Hand-over note after the visit to the FPV dealer

The customer sells ready-to-fly craft to freestyle pilots and small film crews, and repairs them on its own bench. It wants a five-inch FPV freestyle quadcopter, delivered without battery, 500 a year. The pilot flies by the picture from the nose camera.

What it must do:
- Carry 0.38 kg: a six-cell battery of 220 g (25.2 V full, XT60 plug) and an action camera of up to 160 g. Both must stay put in 9 g pulls.
- Weigh 400 g without the battery and action camera.
- Pull at least six times its loaded weight at full throttle, in bursts of one or two seconds.
- Fit a 340 mm square with the propellers turning, for the customer's cases.
- Let the pilot set the nose camera by hand from level to 45° up. It must hold its angle in flight, and the lens must not be the first thing to hit the ground.

Crashes are routine. A damaged rotor support must come off on its own, with the other three and the electronics left in place and nothing unsoldered.

It flies outdoors in dry weather, over dust and grass, in air up to 40 °C. If the radio link is lost, the motors must stop.

It must take the parts on the dealer's shelf: motors on four M3 screws on a 16 mm circle, propellers for an M5 shaft, a 14 mm wide analogue camera, and boards on 30.5 mm and 20 mm squares with M3 screws, both at the centre and at the rear. Control is at 2.4 GHz and video at 5.8 GHz.

The maker is a general manufacturer. It works bar, sheet, wire and wood, casts, forges, moulds, prints rigid plastics, sews, plates, heat-treats and assembles circuit boards, with the usual component suppliers. It doesn't cut carbon laminate or print soft plastics.

**Design reasoning**

**What the flying asks of each rotor**

I expect the mass to end near 450 g, so I size for 0.83 kg loaded, or 8.1 N.
- Hover: 8.1 / 4 = 2.0 N a rotor.
- Six times the weight: 49 N, or 12.2 N a rotor. I design the structure for 17 N a rotor.
- Payload at 9 g: 0.38 × 9 × 9.81 = 34 N on whatever carries it.

**Room for five-inch propellers**

1. *Motor diagonal 246 mm.* Neighbouring motors are then 174 mm apart. With 130 mm propellers the swept square is 304 mm. The blades pass the top plate's nose corner by 6.5 mm. At a 225 mm diagonal they would overlap that corner by 3 mm, at the plate's own height. A longer diagonal would fit the case, but its arms would be heavier and softer.

2. *Battery on top.* Slung below, it would need legs taller than itself. On top, the craft can stand on its 1.65 mm screw heads.

**A frame that gives up one arm at a time**

3. *Four separate arms between two plates.* A single routed plate has fewer screws, but one bent arm scraps it and means stripping the craft. Here 6 mm arms lie between 3 mm plates. Each forked root straddles a wedge of a central block, and one M3 bolt at 36 mm from the centre holds it. The flank toward the nose or tail is straight, so the arm slides out past the standoffs.

4. *7075-T6 sheet.* Carbon laminate would be lighter, but we don't cut it. Pockets in the undersides leave 0.8 mm skins in the plates and 1 mm in the arms. The middle plate's pocket steps round the four rear 20 mm holes and leaves full-thickness metal 3.2 mm out from their centres: on the skin, 2 mm from the pocket's wall, neither a screw's head nor a nut could seat flat. This costs 0.6 g. Just past the start of an arm's pocket, 76 mm from the motor, the section modulus is 57 mm³: 17 × 76 / 57 = 23 MPa. By beam sums an arm yields near 345 N at the motor, still to be tested.

5. *Top plate on six standoffs.* The plate is 2.5 mm thick. Its underside is 20 mm above the middle plate, which leaves 2 mm over the tips of the board screws. Four 29 mm standoffs rise from the bottom plate and two of 20 mm from the middle plate.

**Thrust without gears**

6. *Direct-drive outrunners, 1,950 rpm/V.* The torque constant is 60 / (2π × 1,950) = 4.9 mN·m/A, so 40 A gives 0.2 N·m. A 2,700 rpm/V winding would need 55 A for the same torque. At 30,000 rpm, 0.2 N·m is about 630 W. With 55 % rotor efficiency, (0.55 × 630)^⅔ × (2 × 1.2 × 0.0132)^⅓ gives 15.6 N; I count on 15. Hover needs 0.2 × 2.0 / 15 = 0.027 N·m, against 0.1 lasting.

7. *Own base, bell and shaft round a bought wound stator.* Two 4 × 9 × 4 bearings sit in the base against a land between them. Thrust passes from the shaft's end washer through the lower bearing into that land. That is 17 N along the axis. A bearing of this size has a static radial rating of roughly 200 N and bears about a quarter of that axially. The bell is open for cooling, which dry weather allows.

8. *Moulded polycarbonate propellers, two hands.* Thin twisted blades in matched sets, 1,000 of each hand a year, suit a mould. A blade of about 1 g centred at 31 mm pulls some 300 N at 30,000 rpm, so its root thickens and flares into the hub. The root's stress, with the thrust's bending and fatigue, is still to be worked out, and propellers are to be spun to bursting before release. The outer blade is about 1.3 mm thick with 0.5 mm trailing edges, so that the melt fills it. This costs some thrust.

**Getting 160 A in and the heat out**

9. *Two boards.* A combined board saves height, but then one burnt transistor scraps the gyro too. The speed controller lies below and the flight controller above it, with 5.4 mm between the boards, both on silicone grommets. The flight controller is set to keep the motors off until the pilot arms them by radio, so that plugging in the battery doesn't start a propeller.

10. *Heat into the frame.* I estimate a lasting loss of at most 31 W. Two insulating gap pads, 23 × 7 × 4.2 mm as fitted and 6 W/mK, give 0.0042 / (6 × 0.000322) = 2.2 K/W to the middle plate. If all the heat goes this way, the board runs 67 K above the plate, so at least 107 °C in air of 40 °C. The propellers' wash has to keep the plate near the air's temperature.

11. *Leads.* Three 20 AWG leads run along each arm under tape and a tie. Two 12 AWG battery leads are tied to a waist standoff, so that a pull on the plug doesn't reach their pads. A 1,000 µF capacitor sits behind the camera. An eight-wire harness joins the boards and a six-wire one feeds the video transmitter.

**Seeing, and being heard**

12. *Camera between two printed cheeks.* Soft mounts would absorb more shock, but we print only rigid plastic. The PA12 sleeves are slit to spring over the nose standoffs. M2 screws with washers clamp the case, and a ledge stops it at 0° and 45°. The lens reaches at most 13.5 mm ahead of the tilt axis, and the bottom plate reaches 15.5 mm.

13. *Radios apart.* The video transmitter sits on the rear 30.5 mm square, with its antenna at the tail. The receiver is taped to the capacitor, so the top plate lifts off free of wires. Its aerial is tied to a tail standoff, since the tail is clear of the battery and the power leads, so the two aerials stand close together there.

14. *Strap under the top plate.* A 20 mm strap closes on itself with hook and loop. Each leg carries 17 N at 9 g. I estimate 55 N for 40 mm of closed tape.

**Making 500 a year**
- Plates, block and arms: routed from 7075 sheet and anodised. Inside corners suit 2 and 3 mm cutters.
- Standoffs, cup washers, motor bases and bells: turned from 7075 bar. Bases and bells are then milled.
- Shafts: stainless 420, turned, hardened and ground. Flux rings: turned steel tube. Thrust washers: bronze bar.
- Camera mounts and antenna holder: printed PA12.
- Boards: FR4, eight and six layers.
- Strap: cut and sewn. Buckle: bent spring wire.
- Bought: stators, magnets, bearings, camera, transmitter, receiver, antennas, connectors and fasteners.

**Assembly**
1. Lay the block and arms on the bottom plate. Add the middle plate with its press nuts, then the arm bolts, stack screws and standoffs.
2. Build each motor, balance its rotor and screw it on from below.
3. Stick on the gap pads. Fit the speed controller with its capacitor; solder the motor and battery leads while it lies open.
4. Fit the receiver, transmitter and antennas, then the flight controller and harnesses.
5. Slide the camera and its mounts down the nose standoffs, solder the last wires and fit the stack nuts. Tape and tie the motor leads to the arms.
6. Fit the top plate and strap. Test, then fit the propellers.

To change an arm, cut its tape and tie, take out four motor screws and one arm bolt, and pull it outward. The motor stays on its leads.

**Check against the brief**
- 340 mm square: met, 304 mm.
- 400 g: missed, about 450 g estimated, and the fuse and the action camera's mount come on top. The aluminium frame is the reason. Question to the customer: may it weigh that, or shall we price bought-in carbon plates and arms? Their saving is still to be worked out, and the speed controller's heat would then need another way out.
- Six times loaded weight: to be tested. 4 × 15 / 8.1 gives 7.4.
- 0.38 kg at 9 g: missed for the action camera, which has no mount of its own here. Before release it needs a printed PA12 mount screwed through the top plate into the front standoffs, clear of the propellers and the nose camera's view, and tested at 0.16 × 9 × 9.81 = 14 N; this adds weight. Its shape and the action camera's place ahead of the battery are still to be worked out: with the nose camera at 45°, an 8 mm bar straight across between those standoffs would stand some 22° above the middle of the picture. To be tested for the battery strap, also along the plate, where only friction holds the battery against 0.22 × 9 × 9.81 = 19 N (if it slides, the plate needs a grip pad), and for the top plate, which sees 34 N against a 45 N rating.
- Six cells, XT60: met for voltage (25.2 V against the capacitor's 35 V, the lowest rating on the battery rail) and fit. The plug is rated for 60 A lasting, so 160 A bursts are to be tested.
- Camera tilt 0 to 45°, lens behind the nose: met, by 2 mm at the worst tilt. Holding force, about 20 N at the lens: to be tested.
- One arm off alone, nothing unsoldered: met.
- 40 °C air: to be tested. Cooling depends on the propellers' wash. Before release the plate's own rise has to be worked out, and the speed controller's 107 °C or more compared with its parts' ratings; if it exceeds them, the gap pads must be larger.
- Dry weather, dust and grass: to be tested. The bearings are shielded, but the motors are open.
- Motors stop on lost link, and stay off until armed by radio: to be tested on every craft.
- Radio bands: met, 2.4 GHz control and 5.8 GHz video. Control range with both aerials at the tail: to be tested.
- Shelf parts: met for the motor (16 mm circle), propeller (M5 shaft) and camera (14 mm between the cheeks), and for the 30.5 mm and 20 mm patterns both at the centre and at the rear.
- Accepted weak spot: a hard crash bends an arm for good.
- Not accepted: the plug is the only isolation, with no fuse or switch, so a lead crushed against the aluminium frame can start a fire. Before release the red lead needs a fuse at the plug, chosen by test to carry 60 A lasting and then 160 A for two seconds in air of 40 °C, yet open on a short.
- The model still lacks the action camera's mount and the fuse.

design.py (build123d, millimetres) builds the pieces and their assembly, and ends with product, the parts list, where each made piece names the folder of its shop programs. Its other words: bodies: what moves as one, the first standing still; joins: how the copies of a body hold; joints: a tree, each at 0 in the pose drawn; holds_by: the pair that keeps a setting, or hand, or load; flexible: thin and springy; stops: copies that meet at the end of a range; cables: drawn only; order: each copy with the way it comes from, and how far; show: about six seconds of the product at work; in_place: wound, tied or threaded where it sits; carries: the load of its use; yearly: how many are made in a year; spec: the ratings, loads, sizes and flows of such a product; drives: what moves each axis; tools: tool points with their payload; balances: it walks, flies, swims or balances; tolerances: datums, sizes and fits that matter, by piece. Part 1 of 2:

FILE: design.py
"""Five-inch freestyle quadcopter. The nose points to -x, the left side to -y; the rotor square is centred on the origin."""
import math

from build123d import *


# An arm gives 65 N/mm, rings near 195 Hz with its motor, and begins to yield at 345 N on the motor.
MOTOR_R = 123  # half of the motor diagonal
ARM_ANGLES = {"front left": 225, "front right": 135, "rear right": 45, "rear left": 315}
PLATE_T, ARM_T, TOP_T = 3, 6, 2.5
BUTTON_H = 1.65  # the craft stands on the ISO 7380 heads under its bottom plate
SHORT_POST, LONG_POST, POST_D = 20, 29, 6
Z_BOTTOM = BUTTON_H
Z_ARM = Z_BOTTOM + PLATE_T
Z_MOTOR = Z_ARM + ARM_T
Z_DECK = Z_MOTOR + PLATE_T
Z_TOP = Z_DECK + SHORT_POST
M3_CLEAR, M3_CORE, PRESS_NUT_HOLE, PRESS_NUT_H = 3.2, 2.5, 4.2, 1.5
CORNER_R = 1.2  # least radius of a routed corner
CORE_HALF, SHANK_HALF = 19.6, 6.6
LOBE_END, LOBE_CHAMFER, BOLT_R = 42, 3.5, 36
FINGER_END, FINGER_HALF, FINGER_ROOT = 26, 3.4, 4.2  # the centre block's four wedges
WEDGE_PLAY = 0.05
STACK_PITCH, SMALL_PITCH = 30.5, 20  # the trade's two square board patterns
REAR_BAY_X = 52
NOSE_POST, WAIST_POST, TAIL_POST = (-59, 15), (-29.5, 15), (74.5, 9.7)
POST_THREAD = 8
ARM_WAIST = [(62, SHANK_HALF), (104, 6, 30)]  # along the arm, across it, corner radius
ARM_TIP = [(134, 16.6, 10), (141, 13, 8), (143.8, 9.2, 0.4), (130.8, 9.6, 1.8), (143.8, 0, 1)]
MOTOR_PCD, SHAFT_RELIEF = 16, 7  # the trade's 16 x 16 motor seat: four M3, opposite holes 16 apart
NOSE_EDGE = [(-66.5, 13.5, 2), (-58.5, 21, 2), (-48, 21, 2), (-44, 17.3, 1.5), (-39.5, 21, 2)]
NOSE_WINDOWS = [[(-58, 9), (-58, -9), (-49.5, 0)], [(-42, 0), (-34, -7), (-30, -7), (-30, 7), (-34, 7)]]
NOSE_SIDE_WINDOW = [(-53, 12.3), (-45.5, 4.8), (-36.5, 12.3)]
TAIL_EDGE = [(35.5, 19, 3), (48.5, 19, 2), (53, 15.8, 1.5), (57.5, 19, 2), (70, 19, 2), (79, 11.5, 2)]
TAIL_WINDOW = [(-9, 0), (0, -9), (9, 0), (0, 9)]
TOP_EDGE = [(-44.5, 10.2, 2), (-63, 10.2, 1), (-66.5, 14, 1.5), (-59.5, 21.2, 2), (-15, 21.2, 2), (-10.8, 17, 1.5), (10.8, 17, 1.5), (15, 21.2, 2),
            (29.5, 21.2, 2), (35.5, 15.5, 1.5), (39, 18, 2), (48, 18, 2), (52, 15.5, 1.5), (55.5, 18, 2), (64.5, 18, 2), (69, 14.8, 2),
            (75.5, 14.8, 2), (79, 11, 2)]
VENT_W, VENT_PITCH = 2.6, 6
FRONT_VENTS, REAR_VENTS = (-24.5, 22, -2.8, 6), (62.5, 8.6, 3, 2)  # first x, its length, change of length, count
TOP_WINDOWS = [[(10, 3.2), (10, -3.2), (20, 0)], [(45.5, 0), (58, -3.4), (58, 3.4)]]
TOP_SIDE_WINDOW = [(23.5, 7.9), (33, 3), (47.5, 6.2), (47.5, 8.8)]
SKIN, ARM_SKIN, POCKET_R = 0.8, 1, 1.7
RIB_HALF, RIM = 5.5, 2.5  # a solid rib along each diagonal takes the screws and the arms' roots
ARM_CHANNEL, ARM_RIM, BOSS_R, CHANNEL_END = (45.5, 2.2), 1.6, 3.2, 137  # where the channel begins, and its half width there
WING_POCKET = [(7.8, 5.5), (19.9, 5.5), (13.9, 11.6)]
NOSE_FIELD = [(28, 10.5)]  # half outlines of the pockets that run on from the core
TAIL_FIELD = [(38.8, 12), (38.8, 6.8), (45.2, 6.8), (45.2, 12), (58.8, 12), (58.8, 6.8), (65.2, 6.8), (65.2, 12),
              (70.5, 12)]  # steps round the rear small board pattern, so that heads and nuts seat on full-thickness metal
TOP_NOSE_POCKET = [(-28, 10.5), (-34, 10.5), (-34, 18.7), (-54.5, 18.7), (-54.5, 12.4), (-42.3, 12.4)]
TOP_SIDE_POCKET = [(-25, 13.5), (5.5, 6.3), (20.5, 5.5), (20.5, 10.3), (37, 10.3), (28.5, 18.7), (16, 18.7),
                   (11.8, 14.2), (-11.8, 14.2), (-16, 18.7), (-25, 18.7)]
TOP_TAIL_POCKET = [(50.5, 5), (58.5, 5.5), (69, 8.5), (69, 11.5), (63.5, 15.5), (56, 15.5), (50.5, 12)]
CUP_D, CUP_H, CUP_SINK = 8, 2.2, 6.8

# ---- Motor, heights from the arm's top face
BELL_D, RING_BORE, RING_Z = 27.5, 25.6, (6.2, 15.2)
STATOR_D, STATOR_Z, STATOR_BORE = 22, (6.8, 13.8), 11
TEETH, POLES, AIR_GAP = 12, 14, 0.2
TOOTH_W, SHOE_T, SLOT_MOUTH, YOKE_D, COIL_RISE, COIL_R = 1.7, 0.7, 1.5, 13.4, 1.7, (7, 10)
MAGNET_W, BOND, PUTTY_ARC = 4.4, 0.02, 3.5
COMB_H, COMB_GAP = 1.5, MAGNET_W + 0.1  # the teeth on the bell that space the magnets
FOOT_T, FOOT_D, BASE_WAIST_D, NECK_D, TUBE_TOP = 4, 6, 13, 12, 14.2  # the motor screws end flush with the feet, 1.1 under the coils
BEARING, BALL_D, BALL_PCD = (4, 9, 4), 1.2, 6.2  # 684: bore, outside, width
LOWER_BEARING_Z, UPPER_BEARING_Z, LAND_D, SEAT_D = 3, TUBE_TOP - BEARING[2], 8, 8.987  # press seats on the tight side of N7, since the tube grows more than the rings when warm
BELL_EDGE_Z, BELL_RIM, BELL_SEAT = 16.6, (12.7, 17.6), (5.5, 19.6)
BELL_BORE, BELL_HUB_D, BELL_ROOM_D, BELL_ROOF = 5.5, 9, 23.8, 16.2
SPOKES, SPOKE_W, SPOKE_SLOT, WINDOW_R, RIM_GROOVE_Z = 5, 4.2, 2.2, (5.8, 11.5), 16.8
JOURNAL_D, STEP_D, COLLAR_D, COLLAR_Z, HUB_SEAT_D = 3.995, 5.4, 7, 14.5, 5.53  # the journal slips through its bearings
SHAFT_D, SHAFT_TOP, SHAFT_THREAD, SHAFT_BORE = 5, 32.2, 8, 2.05  # M5 propeller shaft, through the nut's nylon insert
END_SCREW, END_THREAD, THRUST_WASHER = (2.5, 5), 6, (2.7, 5.5, 0.5)
END_FLOAT = 0.1  # the washer seats on the shaft's end, so its screw can't crush the bearings
SHAFT_FOOT = LOWER_BEARING_Z - END_FLOAT
LEAD_D, LEAD_PITCH, TAIL_R, TAIL_Z = 1.8, 1.85, 11.5, 4.1
SLEEVE_RUN, SLEEVE_WALL = (97, 103, 112), 0.35
TAPE_RUN, TAPE_T, TIE_R, TIE_W, TIE_T, TIE_HEAD = (43, 53, 62), 0.25, 100, 2.5, 0.9, 4.4

# ---- Propeller, 5.1 x 3.6 inch, three blades
HUB_D, HUB_H, HUB_BORE, HUB_DRAFT = 13.5, 6.5, 5.1, 1
HUB_POCKET_R, HUB_POCKET_W, HUB_POCKET_ARC, HUB_POCKET_DEPTH = 4.65, 1.5, 55, 4.7
BLADES, CAMBER, ROOT_BLEND = 3, 0.04, 0.5
# The blade has a round nose and runs out to a 0.5 land, so that the melt fills them
AEROFOIL = [  # share of the chord from the trailing edge; share of the greatest thickness, and of the land
    (0, 0, 1), (0.06, 0.5, 0.6), (0.16, 0.82, 0.2), (0.42, 0.96, 0), (0.7, 1, 0), (0.88, 0.9, 0.1), (0.96, 0.55, 0.4), (1, 0, 0.7)]
# Each root thickens and flares into the hub, so that its edges leave no notch where the blade's pull is greatest.
BLADE = [  # radius; trailing edge across and up; leading edge across and up; greatest thickness; land
    (4, -4, 1.9, 5, 4.5, 2.5, 2), (8, -3.8, 1.2, 5.8, 5.3, 2.1, 1.3), (14, -4.3, 0.8, 7.8, 5.9, 1.6, 0.6), (22, -3.8, 0.7, 9.2, 6, 1.45, 0.5),
    (32, -2.8, 0.9, 9.8, 5.9, 1.35, 0.5), (42, -1.8, 1.5, 9.5, 5.5, 1.3, 0.5), (52, -0.9, 2.1, 8.4, 4.6, 1.25, 0.5), (59, -0.6, 2.4, 6.4, 3.7, 1.25, 0.5),
    (63, -0.6, 2.5, 3.8, 3.2, 1.25, 0.5), (64.8, -0.7, 2.6, 1, 2.9, 1.25, 0.5)]
ROTORS = {"front left": (1, 2, 43), "front right": (-1, 66, 3), "rear right": (1, 70, 0), "rear left": (-1, 35, 27)}  # hand, angle of a blade, of a spoke

# ---- Board stack
BOARD_T, BOARD_HOLE, GROMMET_D, GROMMET_H = 1.6, 4, 6.5, 7  # a grommet as fitted, squeezed from 8
Z_GROMMET = Z_DECK + PRESS_NUT_H
Z_ESC = Z_GROMMET + (GROMMET_H - BOARD_T) / 2
Z_FC = Z_ESC + GROMMET_H
ESC_EDGE = [(-24, 9.5, 1), (-20, 11, 1), (-20, 19.5, 3), (-14, 19.5, 1), (-12, 21.5, 1), (12, 21.5, 1), (14, 19.5, 1), (20, 19.5, 3)]
PHASE_PITCH, PHASE_Y, BATTERY_PAD = 3.9, 19.2, (-20.5, 4.4)
GAP_PAD, GAP_PAD_Y = (23, 7, Z_ESC - Z_DECK), 15.4  # as fitted, squeezed from 4.5: one under each row of bridges leads their heat into the frame
FC_SIDE, FC_CORNER = 39, 3.5
SOCKET_X, SOCKET_DEPTH, SOCKET_H, PIN_PITCH = 16.6, 4.3, 2.9, 1  # JST SH, eight ways
PAD_PITCH, PAD_EDGE = 2, 17.4  # the flight controller's wire pads
RECEIVER_PADS = [(-PAD_EDGE, (k - 4) * PAD_PITCH) for k in range(4)]
CAMERA_PADS = [(-PAD_EDGE, (k + 1) * PAD_PITCH) for k in range(3)]
VTX_PADS = [((k - 1) * PAD_PITCH, -PAD_EDGE) for k in range(6)]  # plated holes, soldered from above
PLUG_BACK, PLUG_GRIP = 2, 0.06
WIRE_D, COAX_D, TWIST_R, TWIST = 0.8, 1.6, 0.85, 90
CAP_D, CAP_L, CAP_X, CAP_END, CAP_PITCH, FOAM_T = 12.5, 20, -27.5, 9, 5, 0.8
CAP_HOLES = [(-21.9 + k * CAP_PITCH, 8.9) for k in range(2)]  # minus, plus

# ---- Camera, video transmitter, radio
PIVOT, TILT, TILT_MAX = (-51, 19.2), 20, 45
CAMERA_W, CAMERA_FRONT, CAMERA_BACK, LENS_D, LENS_FRONT = 14, 4, 5, 13, 12
GLASS_D, FOCUS_RIBS = 4.6, 36
CAMERA_THREAD, PIVOT_HOLE = 4.5, 2.3
CAMERA_WASHER = (2.2, 5, 0.3)  # under each screw, which clamps its cheek against the case with 100 N: the tilt then holds 20 N at the lens
MOUNT_D, MOUNT_BORE, MOUNT_H, CHEEK_W, CHEEK_T, WEB_T = 8.4, 5.9, 20.6, 7, 4, 2
SLEEVE_SLIT, SLEEVE_LEAD = 0.8, 0.4  # a slit lets the stiff sleeve spring over its standoff's knurl, 0.4 at most, and slide at under 50 N
STOP_W, HEEL_T = 1.6, 3  # a ledge under the camera and a heel behind it end its tilt
VTX_SIDE, VTX_SPACER, VTX_LEVELS, VTX_FINS = 37, 3, (3.5, 4.7, 7, 10.3), 12
Z_VTX = Z_DECK + VTX_SPACER
VTX_SOCKETS = [(-5, 10), (7.5, 8.4)]  # x and width
JACK_AT, JACK_D, JACK_L = (-VTX_SIDE / 2 - 0.5, 8, 4.1), 3.6, 4.5  # MMCX antenna jack, toward the stack and clear of the propellers
MMCX_D, MMCX_L, ELBOW, FERRULE = 2.4, 2.8, 3.8, (2.4, 5.5)  # the angled MMCX plug: its nose, its body, and the crimp on its lead
ANTENNA_AT, ANTENNA_YAW, ANTENNA_DIP = (74.5, 2.6, 27.3), 19, 21
ANTENNA_D, ANTENNA_RUN, STEM_D, STEM_SEAT = 11, (-4, 6, 21.5), 4, 3.9
HOLDER_H, HOLDER_SLIT = 9.8, 2  # the antenna's lead drops through the slit, its plug already on
RECEIVER, TAPE_W = (11, 18, 2.6), 5  # taped to the capacitor, so that the top plate lifts off free of wires
AERIAL_Z, AERIAL_D, WHIP_D = 26, 2.4, 1.2
AERIAL_TIPS, AERIAL_KNEE = [(84.5, 18.4, 41.4), (80.8, -18.5, 9.4)], (81, -0.5, 32.5)

# ---- Battery strap and plug
STRAP_W, STRAP_T, STRAP_END_R, BUCKLE_WIRE = 20, 1, 7, 2.3
PILE_T, PILE_BITE, HOOK_L = 1.3, 0.2, 75  # hook and loop tape; 40 mm of it lie closed and bear 55 N, where 9 g on the payload ask 17
STITCH, STITCH_PITCH, THREAD_D, SEAM_X, PRINT_L = 3, 4.2, 0.5, 6.5, 52  # the middle seam stops short of the tail's printed panel
SEWN_END = 11  # y of the sewn end, which laps the strap by 1.5 widths
Z_STRAP = Z_TOP - STRAP_T / 2
Z_LAP = Z_STRAP - STRAP_T - BOND
SEWN_R = (BUCKLE_WIRE + STRAP_T) / 2
FREE_R, LAYER = SEWN_R + PILE_T, STRAP_T + 2 * PILE_T - PILE_BITE
SEWN_FOLD, FREE_FOLD = (-25, Z_LAP + SEWN_R), (-35, 42)
SHOULDER, CROWN = (14.5, Z_STRAP + 16.5, 16.5), (5.5, 36.5, 31.6)
STRAP_WAY = [  # the circles that its middle runs round: y, z, radius (negative: clockwise)
    (SEWN_END, Z_LAP, 0), (*SEWN_FOLD, -SEWN_R), (-18, Z_STRAP + 5, 5), SHOULDER, CROWN,
    (*FREE_FOLD, -FREE_R), (*CROWN[:2], -CROWN[2] - LAYER), (30, 66, 0)]
PLUG_AT, PLUG_YAW, PLUG_RISE, PLUG_LEAN = (8, 41.8, 46.5), 20, 8, 14
XT60, XT60_PITCH, PLUG_CAP_L, BATTERY_LEAD_D = (14, 8.2, 15.6), 7.2, 11, 4
GRIP = (4, 11)  # the sunk panel on each side of the plug
RELIEF_Z, RELIEF_LEAN = 26.3, 35

UP = (Align.CENTER, Align.CENTER, Align.MIN)
DOWN = (Align.CENTER, Align.CENTER, Align.MAX)


# ---------------------------------------------------------------- sketch helpers
def square_of(pitch, x=0):
    return [(x + a * pitch / 2, b * pitch / 2) for a in (-1, 1) for b in (-1, 1)]


def both_sides(*places):
    return [(x, side * y) for x, y in places for side in (-1, 1)]


def turned(point, angle):
    c, s = math.cos(math.radians(angle)), math.sin(math.radians(angle))
    return (point[0] * c - point[1] * s, point[0] * s + point[1] * c, *point[2:])


def mirrored(half):
    """A whole outline from its half on the +y side."""
    return [*half, *((p[0], -p[1], *p[2:]) for p in reversed(half) if p[1])]


def outline(corners, radius=0):
    """A face through (x, y) or (x, y, corner radius)."""
    points, edges, ends = [Vector(c[:2]) for c in corners], [], []
    for k, (p, corner) in enumerate(zip(points, corners)):
        r = corner[2] if len(corner) > 2 else radius
        back, ahead = (points[k - 1] - p).normalized(), (points[(k + 1) % len(points)] - p).normalized()
        run = r / math.tan(math.radians(back.get_angle(ahead)) / 2) if r else 0
        ends.append((p + back * run, p + ahead * run))
        if r:
            edges.append(Edge.make_tangent_arc(ends[-1][0], -back, ends[-1][1]))
    edges += [Edge.make_line(ends[k - 1][1], ends[k][0]) for k in range(len(ends))]
    face = Face(Wire(edges))
    return face if face.normal_at().Z > 0 else -face


def lathe(profile):
    """The half section (radius, z) of a round piece."""
    return Plane.XZ * outline(profile)


def rods(points, d):
    """Round wire through points, with a ball at each knee."""
    points = [Vector(p) for p in points]
    return [*(Solid.make_cylinder(d / 2, (b - a).length, Plane(a, z_dir=b - a)) for a, b in zip(points, points[1:])),
            *(Solid.make_sphere(d / 2 + 0.05).translate(p) for p in points[1:-1])]


def lobe(angle):
    """Where a clamping plate reaches out along an arm, clockwise."""
    ends = [(LOBE_END - LOBE_CHAMFER, SHANK_HALF, 2), (LOBE_END, SHANK_HALF - LOBE_CHAMFER, 2)]
    return [turned(p, angle) for p in mirrored(ends)]


ARMPIT = SHANK_HALF * math.sqrt(2)  # how far an arm's flank lies off its diagonal, along x or y
CORE_SIDE = [*lobe(135), (ARMPIT - CORE_HALF, CORE_HALF, 3), (CORE_HALF - ARMPIT, CORE_HALF, 3), *lobe(45)]
BOLTS = [turned((BOLT_R, 0), a) for a in ARM_ANGLES.values()]
STACK = square_of(STACK_PITCH)
VTX_HOLES = square_of(STACK_PITCH, REAR_BAY_X)
MOTOR_HOLES = [turned((MOTOR_PCD / 2, 0), 45 + 90 * k) for k in range(4)]


# ---------------------------------------------------------------- frame
def core_pockets(nose=None, tail=None):
    """A clamping plate's four fields between its ribs; one runs on into the nose or the tail."""
    apex, fields = RIB_HALF * math.sqrt(2), []
    for angle, longer in ((0, tail), (90, None), (180, nose), (270, None)):
        half = [(apex + longer[0][1], longer[0][1]), *longer] if longer else [(CORE_HALF - RIM, CORE_HALF - RIM - apex)]
        fields.append(outline([turned(p, angle) for p in mirrored([(apex, 0), *half])], POCKET_R))
    return fields


def make_bottom_plate():
    edge = [*NOSE_EDGE, *CORE_SIDE, (CORE_HALF, CORE_HALF - ARMPIT, 3)]
    with BuildPart() as plate:
        with BuildSketch():
            add(outline(mirrored(edge)))
            for window in (*NOSE_WINDOWS, NOSE_SIDE_WINDOW, [(x, -y) for x, y in NOSE_SIDE_WINDOW]):
                add(outline(window, CORNER_R), mode=Mode.SUBTRACT)
            with Locations(*BOLTS, *STACK, *square_of(SMALL_PITCH), *both_sides(NOSE_POST, WAIST_POST)):
                Circle(M3_CLEAR / 2, mode=Mode.SUBTRACT)
        extrude(amount=PLATE_T)
        with BuildSketch():
            add(core_pockets(nose=NOSE_FIELD))
        extrude(amount=PLATE_T - SKIN, mode=Mode.SUBTRACT)
    return plate.part


def make_middle_plate():
    edge = [(-CORE_HALF, CORE_HALF - ARMPIT, 3), *CORE_SIDE, *TAIL_EDGE]
    with BuildPart() as plate:
        with BuildSketch():
            add(outline(mirrored(edge)))
            add(outline([(REAR_BAY_X + x, y) for x, y in TAIL_WINDOW], 2), mode=Mode.SUBTRACT)
            with Locations(*BOLTS, *STACK):
                Circle(PRESS_NUT_HOLE / 2, mode=Mode.SUBTRACT)
            with Locations(*square_of(SMALL_PITCH), *VTX_HOLES, *square_of(SMALL_PITCH, REAR_BAY_X), *both_sides(TAIL_POST)):
                Circle(M3_CLEAR / 2, mode=Mode.SUBTRACT)
        extrude(amount=PLATE_T)
        with BuildSketch():
            add(core_pockets(tail=TAIL_FIELD))
        extrude(amount=PLATE_T - SKIN, mode=Mode.SUBTRACT)
    return plate.part


def make_top_plate():
    with BuildPart() as plate:
        with BuildSketch():
            add(outline(mirrored(TOP_EDGE)))
            for x, length, change, count in (FRONT_VENTS, REAR_VENTS):
                for k in range(count):
                    with Locations((x + k * VENT_PITCH, 0)):
                        SlotOverall(length + k * change, VENT_W, rotation=90, mode=Mode.SUBTRACT)
            for window in (*TOP_WINDOWS, TOP_SIDE_WINDOW, [(x, -y) for x, y in TOP_SIDE_WINDOW]):
                add(outline(window, CORNER_R), mode=Mode.SUBTRACT)
            with Locations(*both_sides(NOSE_POST, WAIST_POST, TAIL_POST)):
                Circle(M3_CLEAR / 2, mode=Mode.SUBTRACT)
        extrude(amount=TOP_T)
        with BuildSketch():
            add(outline(mirrored(TOP_NOSE_POCKET), POCKET_R))
            add([outline([(x, side * y) for x, y in pocket], POCKET_R) for pocket in (TOP_SIDE_POCKET, TOP_TAIL_POCKET) for side in (-1, 1)])
        extrude(amount=TOP_T - SKIN, mode=Mode.SUBTRACT)
    return plate.part


def make_centre_block():
    # A cross whose four wedges sit in the arms' forks and take the stack screws; its slots end at the small board pattern
    finger = [(FINGER_END, -FINGER_HALF, 2), (FINGER_END, FINGER_HALF, 2), (FINGER_ROOT, FINGER_ROOT, POCKET_R)]
    with BuildPart() as block:
        with BuildSketch():
            add(outline([turned(p, 45 + 90 * k) for k in range(4) for p in finger]))
            with Locations(*STACK):
                Circle(M3_CLEAR / 2, mode=Mode.SUBTRACT)
            with PolarLocations((FINGER_ROOT + SMALL_PITCH / math.sqrt(2)) / 2, 4, 45):
                SlotCenterToCenter(SMALL_PITCH / math.sqrt(2) - FINGER_ROOT, 2 * POCKET_R, mode=Mode.SUBTRACT)
        extrude(amount=ARM_T)
    return block.part


def arm_pocket():
    """A channel along the shank, which spreads round the bosses of the motor's screws."""
    (x0, y0, _), (x1, y1, _) = ARM_WAIST[1], ARM_TIP[0]
    rim = lambda x: (x, y0 + (x - x0) * (y1 - y0) / (x1 - x0) - ARM_RIM)
    screw = MOTOR_HOLES[0][0]
    lane, reach = screw - BOSS_R, screw + BOSS_R
    return outline(mirrored([ARM_CHANNEL, (*rim(x0), 10), rim(MOTOR_R - reach), (MOTOR_R - reach, lane, 3), (MOTOR_R - lane, lane, 3), rim(MOTOR_R - lane),
                             rim(MOTOR_R + reach), (MOTOR_R + reach, reach), (MOTOR_R + lane, reach, 3), (MOTOR_R + lane, lane, 3), (CHANNEL_END, lane)]), POCKET_R)


def make_arm():
    """Along +x from the craft's centre. The forked root bears on the block, and one mitre on the arm of the same side.
    The flank toward the nose or tail is straight, so that the arm pulls out past the waist standoff and the capacitor."""
    mitre, heel = CORE_HALF / math.sqrt(2), FINGER_ROOT + WEDGE_PLAY
    fork = [(heel + WEDGE_PLAY, heel, 0.6), (FINGER_END + WEDGE_PLAY, FINGER_HALF + WEDGE_PLAY, POCKET_R)]
    wing = [(mitre + WEDGE_PLAY / 2, mitre - WEDGE_PLAY / 2), (2 * mitre - SHANK_HALF, SHANK_HALF, 3)]
    flank = [(SHANK_HALF + WEDGE_PLAY, -SHANK_HALF, 1)]
    with BuildPart() as arm:
        with BuildSketch():
            add(outline([*wing, *mirrored([*ARM_WAIST, *ARM_TIP]), *flank, *reversed(mirrored(fork))]))
            with Locations((BOLT_R, 0), *[(MOTOR_R + x, y) for x, y in MOTOR_HOLES]):
                Circle(M3_CLEAR / 2, mode=Mode.SUBTRACT)
            with Locations((MOTOR_R, 0)):
                Circle(SHAFT_RELIEF / 2, mode=Mode.SUBTRACT)
        extrude(amount=ARM_T)
        with BuildSketch():
            add([arm_pocket(), outline(WING_POCKET, POCKET_R)])
        extrude(amount=ARM_T - ARM_SKIN, mode=Mode.SUBTRACT)
    return arm.part


def make_mirrored_arm():
    return mirror(make_arm(), Plane.XZ)


def standoff(length):
    """Knurled outside, M3 in both ends."""
    with BuildPart() as post:
        Cylinder(POST_D / 2, length, align=UP)
        chamfer(post.edges().filter_by(GeomType.CIRCLE), 0.3)
        Cylinder(M3_CORE / 2, length, align=UP, mode=Mode.SUBTRACT)
        with Locations((0, 0, 0), (0, 0, length - POST_THREAD)):
            Cylinder(1.5, POST_THREAD, align=UP, mode=Mode.SUBTRACT)
    return post.part


def make_long_standoff():
    return standoff(LONG_POST)


def make_short_standoff():
    return standoff(SHORT_POST)


def make_cup_washer():
    with BuildPart() as washer:
        Cylinder(CUP_D / 2, CUP_H, align=UP)
        chamfer(washer.edges().sort_by(Axis.Z)[-1], 0.3)
        with Locations((0, 0, CUP_H)):
            CounterSinkHole(M3_CLEAR / 2, CUP_SINK / 2, counter_sink_angle=90)
    return washer.part


def sleeve_bore(height, slit_angle):
    """What is cut out of a printed sleeve: its bore, led in at both ends, and its slit."""
    r = MOUNT_BORE / 2
    with BuildPart(mode=Mode.PRIVATE) as bore:
        revolve(lathe([(0, 0), (r + SLEEVE_LEAD, 0), (r, 2 * SLEEVE_LEAD), (r, height - 2 * SLEEVE_LEAD), (r + SLEEVE_LEAD, height), (0, height)]), Axis.Z)
        Box(MOUNT_D / 2 + 0.1, SLEEVE_SLIT, height, rotation=(0, 0, slit_angle), align=(Align.MIN, Align.CENTER, Align.MIN))
    return bore.part


def make_camera_mount_right():
    """A sleeve for a nose standoff, with the cheek that the camera is screwed to. The origin is on the standoff's axis."""
    x, z = PIVOT[0] - NOSE_POST[0], PIVOT[1] - Z_ARM
    face, half = CAMERA_W / 2 - NOSE_POST[1], CAMERA_W / 2
    ridge, heel = x - half * math.tan(math.radians(TILT_MAX / 2)), x + CAMERA_BACK
    with BuildPart() as mount:
        with BuildSketch():
            Circle(MOUNT_D / 2)
            with Locations((x, face + CHEEK_T / 2)):
                RectangleRounded(CHEEK_W + 2, CHEEK_T, 0.8)
            add(outline([(0, WEB_T), (-WEB_T, 0), (x - CHEEK_W / 2 - 1, face + 1), (x - CHEEK_W / 2 + 1, face + CHEEK_T)]))
        extrude(amount=MOUNT_H)
        with BuildSketch(Plane.XZ):
            add(outline([(-MOUNT_D, 0), (x + CHEEK_W / 2 + 1, 0), (x + CHEEK_W / 2 + 1, MOUNT_H, CHEEK_W / 2), (-MOUNT_D, MOUNT_H)]))
        extrude(amount=NOSE_POST[1], both=True, mode=Mode.INTERSECT)
        add(sleeve_bore(MOUNT_H, 5), mode=Mode.SUBTRACT)
        with BuildSketch(Plane.XZ.offset(-face - 1)):
            add(outline([(x - CHEEK_W / 2 - 1, 0), (heel + HEEL_T, 0), (heel + HEEL_T, z - half / 2, 1), (heel, z - half / 2), (heel, z - half - 2.5, 1),
                         (ridge + 2.5, z - half - 2.5), (ridge, z - half), (x - CHEEK_W / 2 - 1, z - half)]))
        extrude(amount=STOP_W + 1)
        with Locations(Plane.XZ * Pos(x, z)):
            Cylinder(PIVOT_HOLE / 2, 3 * NOSE_POST[1], mode=Mode.SUBTRACT)
    return mount.part


def make_camera_mount_left():
    return mirror(make_camera_mount_right(), Plane.XZ)


ANTENNA = Pos(ANTENNA_AT) * Rot(0, 0, ANTENNA_YAW) * Rot(0, 90 + ANTENNA_DIP, 0)
HOLDER = Pos(*TAIL_POST, Z_TOP - HOLDER_H)


def make_antenna_holder():
    # Its tie draws the slit sleeve shut on the right tail standoff, and the slit seat on the antenna's stem
    stem = HOLDER.inverse() * ANTENNA
    with BuildPart() as holder:
        with BuildSketch():
            Circle(MOUNT_D / 2)
            with Locations((0, stem.position.Y / 2 - 2)):
                RectangleRounded(POST_D, 4 - stem.position.Y, 1.5)
        extrude(amount=HOLDER_H)
        add(sleeve_bore(HOLDER_H, 150), mode=Mode.SUBTRACT)
        with Locations(stem):
            Cylinder(STEM_SEAT / 2, 2 * POST_D, mode=Mode.SUBTRACT)
            Box(HOLDER_H, HOLDER_SLIT, 3 * POST_D, align=(Align.MAX, Align.CENTER, Align.CENTER), mode=Mode.SUBTRACT)
    return holder.part


def strap_runs():
    """The straight runs of the strap's middle, from circle to circle: start, end and heading."""
    runs = []
    for (y0, z0, r0), (y1, z1, r1) in zip(STRAP_WAY, STRAP_WAY[1:]):
        heading = math.atan2(z1 - z0, y1 - y0) - math.asin((r1 - r0) / math.hypot(y1 - y0, z1 - z0))
        right = Vector(math.sin(heading), -math.cos(heading))
        runs.append((Vector(y0, z0) + right * r0, Vector(y1, z1) + right * r1, heading))
    return runs


def strap_middle():
    """The webbing's middle line in (y, z), from its sewn end to its tail."""
    runs = strap_runs()
    bends = [Edge.make_tangent_arc(b, b - a, c) for (a, b, _), (c, _, _) in zip(runs, runs[1:])]
    lines = [Edge.make_line(a, b) for a, b, _ in runs]
    return [*(edge for pair in zip(lines, bends) for edge in pair), lines[-1]]


STRAP_MIDDLE = strap_middle()
STRAP_L = sum(edge.length for edge in STRAP_MIDDLE)
LAP_L = sum(edge.length for edge in STRAP_MIDDLE[:4]) + SEWN_END - STRAP_WAY[2][0]  # along the strap to where its sewn end lies


def strap_band(start, end, near, far):
    """A strip from start to end along the strap, between two distances from its middle line; the side with the pile counts positive."""
    sides, run = ([], []), 0
    for edge in STRAP_MIDDLE:
        t0, t1 = (min(max((s - run) / edge.length, 0), 1) for s in (start, end))
        run += edge.length
        for side, off in zip(sides, (near, far)):
            if t1 - t0 > 1e-6:
                a, middle, b = (edge @ t + (edge % t).cross(Axis.Z.direction) * off for t in (t0, (t0 + t1) / 2, t1))
                side.append(Edge.make_line(a, b) if edge.geom_type == GeomType.LINE else Edge.make_three_point_arc(a, middle, b))
    ends = [Edge.make_line(sides[0][k] @ t, sides[1][k] @ t) for k, t in ((0, 0), (-1, 1))]
    return Plane.YZ * Face(Wire([*sides[0], *sides[1], *ends]))


def strap_layer(start, end, near, far):
    with BuildPart() as layer:
        extrude(strap_band(start, end, near, far), STRAP_W / 2, both=True)
        if end == STRAP_L:
            tail = STRAP_MIDDLE[-1] @ 1
            corners = layer.edges().filter_by(lambda edge: math.dist((edge.center().Y, edge.center().Z), (tail.X, tail.Y)) < far + 0.01)
            fillet(corners.filter_by(lambda edge: abs(edge.center().X) > 1), STRAP_END_R)
    return layer.part


def make_strap():
    """Sewn round one bar of the buckle, led under the top plate, through the buckle and back on itself."""
    return strap_layer(0, STRAP_L, -STRAP_T / 2, STRAP_T / 2)


def make_loop_tape():
    return strap_layer(LAP_L + 0.5, STRAP_L - HOOK_L - 0.5, STRAP_T / 2, STRAP_T / 2 + PILE_T)


def make_hook_tape():
    return strap_layer(STRAP_L - HOOK_L, STRAP_L, STRAP_T / 2, STRAP_T / 2 + PILE_T)


def make_seam():
    """Three rows of lock stitch through webbing and tape, and a bar tack at each end of the lap."""
    # Only the thread on the webbing's face is drawn
    face = -STRAP_T / 2
    with BuildPart() as seam:
        for x, end in ((-SEAM_X, STRAP_L - 3), (0, STRAP_L - PRINT_L), (SEAM_X, STRAP_L - 3)):
            stitches = [strap_band(s, s + STITCH, face - 0.2, face + 0.1) for s in (1 + k * STITCH_PITCH for k in range(int(end / STITCH_PITCH)))]
            row = Pos(x, 0, 0) * strap_band(1, end, face + 0.1, face + 0.25).fuse(*stitches)
            extrude(row, THREAD_D / 2, both=True)
        for s in (2, 1.5 * STRAP_W):
            extrude(strap_band(s, s + 1.2, face - 0.2, face + 0.25), SEAM_X, both=True)
    return seam.part


BUCKLE_SPAN = math.dist(SEWN_FOLD, FREE_FOLD)
BUCKLE_W, BUCKLE_BEND, BUCKLE_GAP = STRAP_W + 2 * BUCKLE_WIRE + 1, 3.5, 0.4
BUCKLE_LEAN = math.degrees(math.atan2(FREE_FOLD[1] - SEWN_FOLD[1], FREE_FOLD[0] - SEWN_FOLD[0]))
BUCKLE = Pos(0, *[(a + b) / 2 for a, b in zip(SEWN_FOLD, FREE_FOLD)]) * Rot(BUCKLE_LEAN, 0, 0)


def make_buckle():
    """A ring of wire; its butt lies inside the strap's sewn loop."""
    x, y = BUCKLE_W / 2, BUCKLE_SPAN / 2
    with BuildPart() as buckle:
        with BuildLine() as way:
            FilletPolyline((BUCKLE_GAP / 2, -y), (x, -y), (x, y), (-x, y), (-x, -y), (-BUCKLE_GAP / 2, -y), radius=BUCKLE_BEND)
        with BuildSketch(Plane((BUCKLE_GAP / 2, -y, 0), z_dir=(1, 0, 0))):
            Circle(BUCKLE_WIRE / 2)
        sweep(path=way.line)
    return buckle.part


# ---------------------------------------------------------------- motor
def make_motor_base():
    """Four tapped feet and the tube that holds both bearings and carries the stator."""
    with BuildPart() as base:
        with BuildSketch() as feet:
            Circle(BASE_WAIST_D / 2)
            for angle in (45, 135):
                SlotCenterToCenter(MOTOR_PCD, FOOT_D, rotation=angle)
            fillet([v for v in feet.vertices() if math.hypot(v.X, v.Y) < BASE_WAIST_D / 2 + 0.1], 2.2)
        extrude(amount=FOOT_T)
        tube = STATOR_BORE / 2 - BOND
        revolve(lathe([(0, FOOT_T), (NECK_D / 2, FOOT_T), (NECK_D / 2, STATOR_Z[0]), (tube, STATOR_Z[0]), (tube, TUBE_TOP - 0.3),
                       (tube - 0.3, TUBE_TOP), (0, TUBE_TOP)]), Axis.Z)
        seat, land = SEAT_D / 2, LOWER_BEARING_Z + BEARING[2]
        revolve(lathe([(0, 0), (seat + 0.3, 0), (seat, 0.3), (seat, land), (LAND_D / 2, land), (LAND_D / 2, UPPER_BEARING_Z), (seat, UPPER_BEARING_Z),
                       (seat, TUBE_TOP - 0.3), (seat + 0.3, TUBE_TOP), (0, TUBE_TOP)]), Axis.Z, mode=Mode.SUBTRACT)
        with Locations(*MOTOR_HOLES):
            Cylinder(1.5, FOOT_T, align=UP, mode=Mode.SUBTRACT)
    return base.part


def bell_window():
    """The opening between two spokes."""
    with BuildSketch(mode=Mode.PRIVATE) as window:
        Circle(WINDOW_R[1])
        Circle(WINDOW_R[0], mode=Mode.SUBTRACT)
        apex = (SPOKE_W / 2 / math.tan(math.pi / SPOKES), SPOKE_W / 2)
        far = turned((BELL_D, 0), 360 / SPOKES)
        add(outline([apex, (apex[0] + BELL_D, apex[1]), (apex[0] + far[0], apex[1] + far[1])]), mode=Mode.INTERSECT)
        fillet(window.vertices(), 1.1)
    return window.sketch.face()


def make_bell():
    """Five twin spokes between the hub and the spigot for the flux ring; the spigot ends in a tooth between each two magnets."""
    spigot, foot = RING_BORE / 2 - BOND, STATOR_Z[1] - COMB_H
    with BuildPart() as bell:
        revolve(lathe([(BELL_BORE / 2 + 0.3, RING_Z[1]), (BELL_HUB_D / 2, RING_Z[1]), (BELL_HUB_D / 2, BELL_ROOF), (BELL_ROOM_D / 2, BELL_ROOF),
                       (BELL_ROOM_D / 2, foot), (spigot, foot), (spigot, RING_Z[1]), (BELL_D / 2, RING_Z[1]), (BELL_D / 2, BELL_EDGE_Z), BELL_RIM, BELL_SEAT,
                       (BELL_BORE / 2, BELL_SEAT[1]), (BELL_BORE / 2, RING_Z[1] + 0.3)]), Axis.Z)
        with BuildSketch(Plane.XY.offset(foot)):
            with PolarLocations(BELL_ROOM_D / 2, POLES):
                Rectangle(3, COMB_GAP)
        extrude(amount=COMB_H, mode=Mode.SUBTRACT)
        with BuildSketch(Plane.XY.offset(RING_Z[1])):
            with PolarLocations(0, SPOKES):
                add(bell_window())
            with PolarLocations(sum(WINDOW_R) / 2, SPOKES):
                SlotOverall(WINDOW_R[1] - WINDOW_R[0], SPOKE_SLOT)
        extrude(amount=BELL_SEAT[1], mode=Mode.SUBTRACT)
        with BuildSketch(Plane.XY.offset(RIM_GROOVE_Z)):
            with PolarLocations(WINDOW_R[1] + 0.5, SPOKES):
                Rectangle(5, SPOKE_SLOT)
        extrude(amount=BELL_SEAT[1], mode=Mode.SUBTRACT)
    return bell.part


def make_flux_ring():
    with BuildPart() as ring:
        with Locations((0, 0, RING_Z[0])):
            Cylinder(BELL_D / 2, RING_Z[1] - RING_Z[0], align=UP)
            Cylinder(RING_BORE / 2, RING_Z[1] - RING_Z[0], align=UP, mode=Mode.SUBTRACT)
        chamfer(ring.edges().filter_by(GeomType.CIRCLE).group_by(Axis.Z)[0], 0.2)
    return ring.part


def make_shaft():
    """Hollow: journal, collar under the bell, press seat, M5 for the propeller nut; M2.5 in the lower end."""
    foot, seat_top = SHAFT_FOOT, BELL_SEAT[1] - 0.3
    with BuildPart() as shaft:
        revolve(lathe([(END_SCREW[0] / 2, foot), (JOURNAL_D / 2 - 0.2, foot), (JOURNAL_D / 2, foot + 0.2), (JOURNAL_D / 2, TUBE_TOP),
                       (STEP_D / 2, TUBE_TOP), (STEP_D / 2, COLLAR_Z), (COLLAR_D / 2, COLLAR_Z), (COLLAR_D / 2, RING_Z[1]),
                       (HUB_SEAT_D / 2, RING_Z[1]), (HUB_SEAT_D / 2, seat_top - 0.5), (SHAFT_D / 2, seat_top),
                       (SHAFT_D / 2, SHAFT_TOP - 0.5), (SHAFT_D / 2 - 0.5, SHAFT_TOP), (SHAFT_BORE / 2, SHAFT_TOP),
                       (SHAFT_BORE / 2, foot + END_THREAD), (END_SCREW[0] / 2, foot + END_THREAD)]), Axis.Z)
    return shaft.part


def ring_of(bore, outside, height):
    with BuildPart() as ring:
        Cylinder(outside / 2, height, align=UP)
        Cylinder(bore / 2, height, align=UP, mode=Mode.SUBTRACT)
    return ring.part


def make_thrust_washer():
    return ring_of(*THRUST_WASHER)


def make_magnet():
    with BuildPart() as magnet:
        with BuildSketch(Plane.XY.offset(STATOR_Z[0])):
            Circle(RING_BORE / 2 - BOND)
            Circle(STATOR_D / 2 + AIR_GAP, mode=Mode.SUBTRACT)
            Rectangle(BELL_D, MAGNET_W, align=(Align.MIN, Align.CENTER), mode=Mode.INTERSECT)
        extrude(amount=STATOR_Z[1] - STATOR_Z[0])
    return magnet.part


def make_putty():
    # Pressed between two magnets on the rotor's light side: a full gap makes up 0.15 g mm
    inside, outside, top = STATOR_D / 2 + 2 * AIR_GAP, RING_BORE / 2 - BOND, STATOR_Z[1] - COMB_H
    with BuildPart() as putty:
        revolve(lathe([(inside, STATOR_Z[0]), (outside, STATOR_Z[0]), (outside, top), (inside, top)]), Axis.Z, PUTTY_ARC)
    return putty.part


def make_stator_core():
    with BuildPart() as core:
        with BuildSketch(Plane.XY.offset(STATOR_Z[0])):
            Circle(STATOR_D / 2)
            Circle(STATOR_D / 2 - SHOE_T, mode=Mode.SUBTRACT)
            with PolarLocations(STATOR_D / 2, TEETH, 180 / TEETH):
                Rectangle(3, SLOT_MOUTH, mode=Mode.SUBTRACT)
            with PolarLocations((STATOR_D + STATOR_BORE) / 4, TEETH):
                Rectangle((STATOR_D - STATOR_BORE) / 2 - SHOE_T, TOOTH_W)
            Circle(YOKE_D / 2)
            Circle(STATOR_BORE / 2, mode=Mode.SUBTRACT)
        extrude(amount=STATOR_Z[1] - STATOR_Z[0])
    return core.part


def make_winding():
    """Twelve coils, the ring of their crossovers, and three tails toward -x."""
    high, middle = STATOR_Z[1] - STATOR_Z[0], sum(STATOR_Z) / 2
    with BuildPart() as coil:
        for r in COIL_R:
            with BuildSketch(Plane.YZ.offset(r) * Pos(0, middle)):
                wide = 2 * r * math.tan(math.pi / TEETH) - 0.3
                RectangleRounded(wide, high + 2 * COIL_RISE, 1.5)
        loft()
        with Locations((0, 0, middle)):
            Box(STATOR_D, TOOTH_W, high, mode=Mode.SUBTRACT)
    with BuildPart() as winding:
        with PolarLocations(0, TEETH):
            add(coil.part)
        with Locations((0, 0, STATOR_Z[0] - COIL_RISE + 0.2)):
            add(ring_of(2 * COIL_R[0] + 0.6, 2 * COIL_R[0] + 2.4, 0.9))
        for k in (-1, 0, 1):
            add(rods([(-COIL_R[0] - 0.7, k * LEAD_PITCH * 0.8, STATOR_Z[0] - COIL_RISE + 0.4), (-TAIL_R, k * LEAD_PITCH, TAIL_Z)], 1))
    return winding.part


def blade_line(row, lift=0.0):
    """Points along a section's mean line from trailing to leading edge, lifted by a share of its thickness."""
    r, y0, z0, y1, z1, thick, land = row
    bow = CAMBER * math.hypot(y1 - y0, z1 - z0)
    slant = lambda t: math.hypot(1, (z1 - z0 + 4 * bow * (1 - 2 * t)) / (y1 - y0))
    return [(r, y0 + (y1 - y0) * t, z0 + (z1 - z0) * t + 4 * bow * t * (1 - t) + lift * slant(t) * (full * thick + edge * land))
            for t, full, edge in AEROFOIL]


def blade_section(row):
    upper, lower = blade_line(row, 0.5), blade_line(row, -0.5)
    steps = list(range(len(upper)))
    return Face(Wire([Edge.make_spline(upper, parameters=steps), Edge.make_line(upper[-1], lower[-1]),
                      Edge.make_spline(lower[::-1], parameters=steps), Edge.make_line(lower[0], upper[0])]))

def make_propeller_ccw():
    lean = HUB_H / 2 * math.tan(math.radians(HUB_DRAFT))
    with BuildPart() as blade:
        loft([blade_section(row) for row in BLADE])
    with BuildPart() as propeller:
        revolve(lathe([(HUB_BORE / 2 + 2 * lean, 0), (HUB_D / 2 - lean, 0), (HUB_D / 2, HUB_H / 2), (HUB_D / 2 - lean, HUB_H), (HUB_BORE / 2, HUB_H)]), Axis.Z)
        with PolarLocations(0, BLADES):
            add(blade.part)
        on_hub = lambda edge: all(abs(math.hypot((edge @ t).X, (edge @ t).Y) - HUB_D / 2) < 0.1 for t in (0.1, 0.5, 0.9))
        fillet([edge for edge in propeller.edges().filter_by(on_hub) if edge.geom_type not in (GeomType.CIRCLE, GeomType.LINE)], ROOT_BLEND)
        with BuildSketch():
            for k in range(BLADES):
                start = (k + 0.5) * 360 / BLADES - HUB_POCKET_ARC / 2
                SlotArc(Edge.make_circle(HUB_POCKET_R, start_angle=start, end_angle=start + HUB_POCKET_ARC), HUB_POCKET_W)
        extrude(amount=HUB_POCKET_DEPTH, dir=(0, 0, 1), taper=HUB_DRAFT, mode=Mode.SUBTRACT)
        fillet(propeller.faces().filter_by(Plane.XY).group_by(Axis.Z)[1].edges(), ROOT_BLEND)
    return propeller.part


def make_propeller_cw():
    return mirror(make_propeller_ccw(), Plane.XZ)


# ---------------------------------------------------------------- boards
def make_speed_controller():
    with BuildPart() as board:
        with BuildSketch():
            add(outline(mirrored(ESC_EDGE)))
            with Locations(*STACK):
                Circle(BOARD_HOLE / 2, mode=Mode.SUBTRACT)
        extrude(amount=BOARD_T)
    return board.part


def make_flight_controller():
    with BuildPart() as board:
        with BuildSketch():
            RectangleRounded(FC_SIDE, FC_SIDE, FC_CORNER)
            with Locations(*STACK):
                Circle(BOARD_HOLE / 2, mode=Mode.SUBTRACT)
        extrude(amount=BOARD_T)
    return board.part


# ---------------------------------------------------------------- bought parts
def screw(d, length, head, key, sunk=0.0):
    """head: its outline (radius, z) from the shank outward and up; key: the hexagon socket."""
    top = head[-1][1]
    with BuildPart() as part:
        revolve(lathe([(0, -length), (0.39 * d, -length), (d / 2, 0.12 * d - length), (d / 2, -sunk), *head, (0, top)]), Axis.Z)
        with BuildSketch(Plane.XY.offset(top)):
            RegularPolygon(key / 2, 6, major_radius=False)
        extrude(amount=-0.4 * d, mode=Mode.SUBTRACT)
    return part.part


def button_screw(d, length):
    r, h = {2.5: (2.35, 1.5), 3: (2.85, BUTTON_H)}[d]
    return screw(d, length, [(r, 0), (r, 0.15 * h), (0.91 * r, 0.4 * h), (0.7 * r, 0.75 * h), (0.43 * r, h)], d - 1)


def cap_screw(d, length):
    r = {2: 1.9, 3: 2.75}[d]
    return screw(d, length, [(r, 0), (r, 0.9 * d), (0.91 * r, d)], d - 0.5)


def sunk_screw(length):
    return screw(3, length, [(3.36, 0)], 2, sunk=1.86)


def hexagon_nut(d, flats, height):
    with BuildPart() as nut:
        with BuildSketch():
            RegularPolygon(flats / 2, 6, major_radius=False)
        extrude(amount=height)
        edge = 0.1 * flats
        revolve(lathe([(d / 2, 0), (flats / 2, 0), (flats / 2 + edge, 0.6 * edge), (flats / 2 + edge, height - 0.6 * edge), (flats / 2, height),
                       (d / 2, height)]), Axis.Z, mode=Mode.INTERSECT)
    return nut.part


def make_propeller_nut():
    """Low M5 flange nut with a nylon insert."""
    with BuildPart() as nut:
        add(hexagon_nut(SHAFT_D, 8, 4.6))
        revolve(lathe([(2.5, 0), (5.5, 0), (5.5, 0.7), (3.9, 1.5), (3.9, 5.3), (3.4, 5.9), (2.9, 5.9), (2.9, 5.4), (2.5, 5.4)]), Axis.Z)
    return nut.part


def make_press_nut():
    with BuildPart() as nut:
        revolve(lathe([(1.5, -0.9), (PRESS_NUT_HOLE / 2, -0.9), (PRESS_NUT_HOLE / 2, 0), (3.15, 0), (3.15, PRESS_NUT_H), (1.5, PRESS_NUT_H)]), Axis.Z)
    return nut.part


def bearing_ring(bore, outside, mode):
    # The row of balls is one ring, drawn with the outer race, that runs in the inner race's groove
    with BuildPart() as ring:
        add(ring_of(bore, outside, BEARING[2]))
        with Locations((0, 0, BEARING[2] / 2)):
            Torus(BALL_PCD / 2, BALL_D / 2 + (0.02 if mode == Mode.SUBTRACT else 0), mode=mode)
    return ring.part


def make_grommet():
    flange, r, neck = (GROMMET_H - BOARD_T) / 2, GROMMET_D / 2, BOARD_HOLE / 2
    with BuildPart() as grommet:
        revolve(lathe([(1.5, 0), (r, 0, 0.5), (r, flange), (neck, flange), (neck, flange + BOARD_T), (r, flange + BOARD_T), (r, GROMMET_H, 0.5),
                       (1.5, GROMMET_H)]), Axis.Z)
    return grommet.part


def make_camera():
    """Looks along -x; the origin is on the tilt axis."""
    with BuildPart() as camera:
        with BuildSketch(Plane.YZ.offset(-CAMERA_FRONT)):
            RectangleRounded(CAMERA_W, CAMERA_W, 0.5)
        extrude(amount=CAMERA_FRONT + CAMERA_BACK)
        r = LENS_D / 2
        barrel = [(-CAMERA_FRONT, 0), (-CAMERA_FRONT, r), (-6, r), (-6, r - 1.2), (-8, r - 1.2), (-8.8, r), (0.4 - LENS_FRONT, r),
                  (-LENS_FRONT, r - 0.4), (-LENS_FRONT, r - 1.4), (0.6 - LENS_FRONT, r - 1.8), (0.6 - LENS_FRONT, GLASS_D / 2 + 0.8),
                  (1 - LENS_FRONT, GLASS_D / 2 + 0.4), (1 - LENS_FRONT, 0)]
        revolve(outline(barrel), Axis.X)
        with BuildSketch(Plane.YZ.offset(1 - LENS_FRONT)):
            with PolarLocations(r, FOCUS_RIBS):
                Rectangle(0.5, 0.5)
        extrude(amount=2.2, mode=Mode.SUBTRACT)
        with Locations(*[Plane.XZ.offset(side * (CAMERA_W - CAMERA_THREAD) / 2) for side in (-1, 1)]):
            Cylinder(1, CAMERA_THREAD, mode=Mode.SUBTRACT)
    return camera.part


def make_lens():
    with BuildPart() as lens:
        with BuildSketch():
            with BuildLine():
                Polyline((-LENS_FRONT, 0), (1 - LENS_FRONT, 0), (1 - LENS_FRONT, GLASS_D / 2))
                TangentArc((-LENS_FRONT, 0), (1 - LENS_FRONT, GLASS_D / 2), tangent=(0, 1))
            make_face()
        revolve(axis=Axis.X)
    return lens.part


JACK = Pos(JACK_AT) * Rot(0, 90, 0)


def make_transmitter():
    """Two finned aluminium shells on four tapped corner posts."""
    under, over, roof, tips = VTX_LEVELS
    with BuildPart() as shell:
        for low, high in ((0, under), (over, roof)):
            with BuildSketch(Plane.XY.offset(low)):
                RectangleRounded(VTX_SIDE, VTX_SIDE, 2)
            extrude(amount=high - low)
        with Locations((0, 0, roof)):
            with GridLocations(2.4, 0, VTX_FINS, 1):
                Box(1.1, VTX_SIDE - 8, tips - roof, align=UP)
            with Locations((0, 0, 0)), GridLocations(2.4, 0, VTX_FINS - 2, 1):
                Box(1.1, VTX_SIDE - 1, 1.2, align=UP)
        with Locations((0, VTX_SIDE / 2, 0)), GridLocations(2.4, 0, VTX_FINS - 1, 1):
            Box(1.3, VTX_SIDE, 2, align=UP, mode=Mode.SUBTRACT)
        with Locations(*STACK):
            Cylinder(2.4, roof, align=UP)
            Cylinder(1.5, roof, align=UP, mode=Mode.SUBTRACT)
        for x, wide in VTX_SOCKETS:
            with Locations((x, -VTX_SIDE / 2, under - SOCKET_H)):
                Box(wide, 2 * SOCKET_DEPTH, SOCKET_H, align=UP, mode=Mode.SUBTRACT)
        with Locations((VTX_SOCKETS[0][0] - 1, -VTX_SIDE / 2, over)):
            Box(12, 7, tips, align=UP, mode=Mode.SUBTRACT)
        with Locations(JACK):
            Cylinder(JACK_D / 2 + 0.2, JACK_L + 0.2, align=UP, mode=Mode.SUBTRACT)
    return shell.part


def make_transmitter_board():
    """With its two sockets, two lamps and a button on the left, and the antenna jack in front."""
    under, over, _, _ = VTX_LEVELS
    with BuildPart() as board:
        with BuildSketch(Plane.XY.offset(under)):
            RectangleRounded(VTX_SIDE, VTX_SIDE, 2)
            with Locations(*STACK):
                Circle(2.4, mode=Mode.SUBTRACT)
        extrude(amount=over - under)
        for x, wide in VTX_SOCKETS:
            with Locations((x, (SOCKET_DEPTH - VTX_SIDE) / 2, under - SOCKET_H)):
                Box(wide, SOCKET_DEPTH, SOCKET_H, align=UP)
            with Locations((x, -VTX_SIDE / 2, under - SOCKET_H / 2)):
                Box(wide - 1.6, 6, SOCKET_H - 1, mode=Mode.SUBTRACT)
        for x, wide in ((-10, 1.2), (-8, 1.2), (-3.5, 4)):
            with Locations((x, 1.5 - VTX_SIDE / 2, over)):
                Box(wide, 2, 1.4, align=UP)
        with Locations(JACK):
            Cylinder(JACK_D / 2, JACK_L, align=UP)
            Cylinder(MMCX_D / 2, MMCX_L + 0.2, align=UP, mode=Mode.SUBTRACT)
    return board.part


def make_antenna_plug():
    """Points to +x, its lead upward; the origin is the middle of the jack's mouth."""
    with BuildPart() as plug:
        with Locations((-ELBOW / 2, 0, 0)):
            Box(ELBOW, ELBOW, ELBOW)
            Cylinder(FERRULE[0] / 2, FERRULE[1], align=UP)
        with Locations(Plane.YZ):
            Cylinder((MMCX_D + PLUG_GRIP) / 2, MMCX_L, align=UP)
    return plug.part


def harness_plug(ways, grip=PLUG_GRIP):
    """JST SH plug that points to -x; the origin is the middle of the socket's mouth."""
    wide = ways * PIN_PITCH + 1.4 + grip
    with BuildPart() as plug:
        Box(PLUG_BACK, wide + 1.2, SOCKET_H - 0.3, align=(Align.MIN, Align.CENTER, Align.CENTER))
        Box(3, wide, SOCKET_H - 1, align=(Align.MAX, Align.CENTER, Align.CENTER))
    return plug.part


def make_stack_socket():
    """JST SH, eight ways, opening to +x; the origin is the middle of its mouth."""
    with BuildPart() as socket:
        Box(SOCKET_DEPTH, 8 * PIN_PITCH + 2.4, SOCKET_H, align=(Align.MAX, Align.CENTER, Align.CENTER))
        add(harness_plug(8, 0), mode=Mode.SUBTRACT)
    return socket.part


def make_antenna():
    tail, neck, tip = ANTENNA_RUN
    with BuildPart() as antenna:
        revolve(lathe([(0, tail), (STEM_D / 2, tail), (STEM_D / 2, neck), (ANTENNA_D / 2, neck + 1, 1), (ANTENNA_D / 2, tip, 1.5), (0, tip)]), Axis.Z)
    return antenna.part


AERIAL_FOOT = (TAIL_POST[0] + (POST_D + AERIAL_D) / 2, -TAIL_POST[1])


def make_aerial():
    """The receiver's dipole: a sleeved middle and two thin whips."""
    low, high = (*AERIAL_FOOT, AERIAL_Z - 2), (*AERIAL_FOOT, AERIAL_Z + 2.8)
    with BuildPart() as aerial:
        add(rods([low, high, AERIAL_KNEE], AERIAL_D))
        for root, tip in zip((AERIAL_KNEE, low), AERIAL_TIPS):
            with Locations(root):
                Sphere(AERIAL_D / 2 + 0.04)
            add(rods([root, tip], WHIP_D))
    return aerial.part


def tie_round(bundle, head, angle):
    """A cable tie drawn tight round a sketch, with its head."""
    with BuildPart() as tie:
        with BuildSketch():
            add(bundle)
            offset(amount=TIE_T)
            with Locations(head):
                RectangleRounded(TIE_HEAD - 0.8, TIE_HEAD, 0.6, rotation=angle)
            add(bundle, mode=Mode.SUBTRACT)
        extrude(amount=TIE_W / 2, both=True)
        with BuildSketch():
            with Locations(head):
                RectangleRounded(TIE_HEAD - 0.8, TIE_HEAD, 0.6, rotation=angle)
                Rectangle(1, TIE_HEAD - 2, rotation=angle, mode=Mode.SUBTRACT)
        extrude(amount=TIE_HEAD / 2, both=True)
    return tie.part


def arm_bundle(half, hump_half, hump, wall=0.0):
    """Section of an arm with its leads on top."""
    side = [(half + wall, -ARM_T - wall), (half + wall, wall / 2), (hump_half + wall / 2, hump + wall)]
    return outline([*side, *((-y, z) for y, z in reversed(side))])


SLEEVE_HALF, SLEEVE_H = 1.5 * LEAD_PITCH + SLEEVE_WALL + 0.1, LEAD_D + 2 * SLEEVE_WALL + 0.2


def make_arm_tie():
    half = ARM_WAIST[1][1] + 0.12
    return tie_round(arm_bundle(half, SLEEVE_HALF, SLEEVE_H), (half + TIE_HEAD / 2, 0.6 - ARM_T), 0)


def make_aerial_tie():
    reach = (POST_D + AERIAL_D) / 2
    slope = math.degrees(math.acos((POST_D - AERIAL_D) / 2 / reach))
    a, b = turned((POST_D / 2, 0), slope), turned((AERIAL_D / 2, 0), slope)
    with BuildSketch() as bundle:
        Circle(POST_D / 2)
        with Locations((reach, 0)):
            Circle(AERIAL_D / 2)
        add(outline(mirrored([a, (reach + b[0], b[1])])))
    return tie_round(bundle.sketch, (4.6, -3.9), -70)


def make_holder_tie():
    reach = TAIL_POST[1] - ANTENNA_AT[1] + 4
    with BuildSketch() as bundle:
        Circle(MOUNT_D / 2)
        with Locations((0, 1.5 - reach)):
            RectangleRounded(POST_D, 3.01, 1.5)
        add(outline([(-MOUNT_D / 2, -0.3), (-POST_D / 2, 1.4 - reach), (POST_D / 2, 1.4 - reach), (MOUNT_D / 2, -0.3)]))
    return tie_round(bundle.sketch, (6, -4), -7)


def make_battery_tie():
    # Holds both battery leads to the right waist standoff, so that a pull on the plug doesn't reach their pads
    r, reach = POST_D / 2, POST_D / 2 + 2 * BATTERY_LEAD_D
    half = r / math.cos(math.radians(RELIEF_LEAN)) + 0.3
    bundle = outline([(r - 0.1, -half, r + 0.3), (r - 0.1, half, r + 0.3), (-reach, half + 2, 2), (-reach, -0.5, 2), (-r - 2, -half, 2)])
    with BuildPart() as tie:
        add(tie_round(bundle, (-4.5, -half - TIE_HEAD / 2), 90))
        with Locations(Rot(RELIEF_LEAN, 0, 0)):
            Cylinder(r, LONG_POST, mode=Mode.SUBTRACT)
    return tie.part


def make_tape():
    """Wound round an arm where its leads come down from the middle plate."""
    with BuildPart() as tape:
        for wall, mode in ((TAPE_T, Mode.ADD), (0, Mode.SUBTRACT)):
            loft([Plane.YZ.offset(x) * arm_bundle(SHANK_HALF, 1.5 * LEAD_PITCH, LEAD_D + 0.3 + rise, wall)
                  for x, rise in zip(TAPE_RUN, (PLATE_T + 0.2, 0, 0))], ruled=True, mode=mode)
    return tape.part


def make_lead_sleeve():
    """Heat-shrink over a motor's three leads, rising from the arm to the winding's tails."""
    heights = (SLEEVE_H / 2, SLEEVE_H / 2, TAIL_Z - 0.35)
    with BuildPart() as sleeve:
        for wall, mode in ((0, Mode.ADD), (SLEEVE_WALL, Mode.SUBTRACT)):
            for x, z in zip(SLEEVE_RUN, heights):
                with BuildSketch(Plane.YZ.offset(x) * Pos(0, z)):
                    RectangleRounded(2 * (SLEEVE_HALF - wall), SLEEVE_H - 2 * wall, 1 - wall)
            loft(ruled=True, mode=mode)
    return sleeve.part
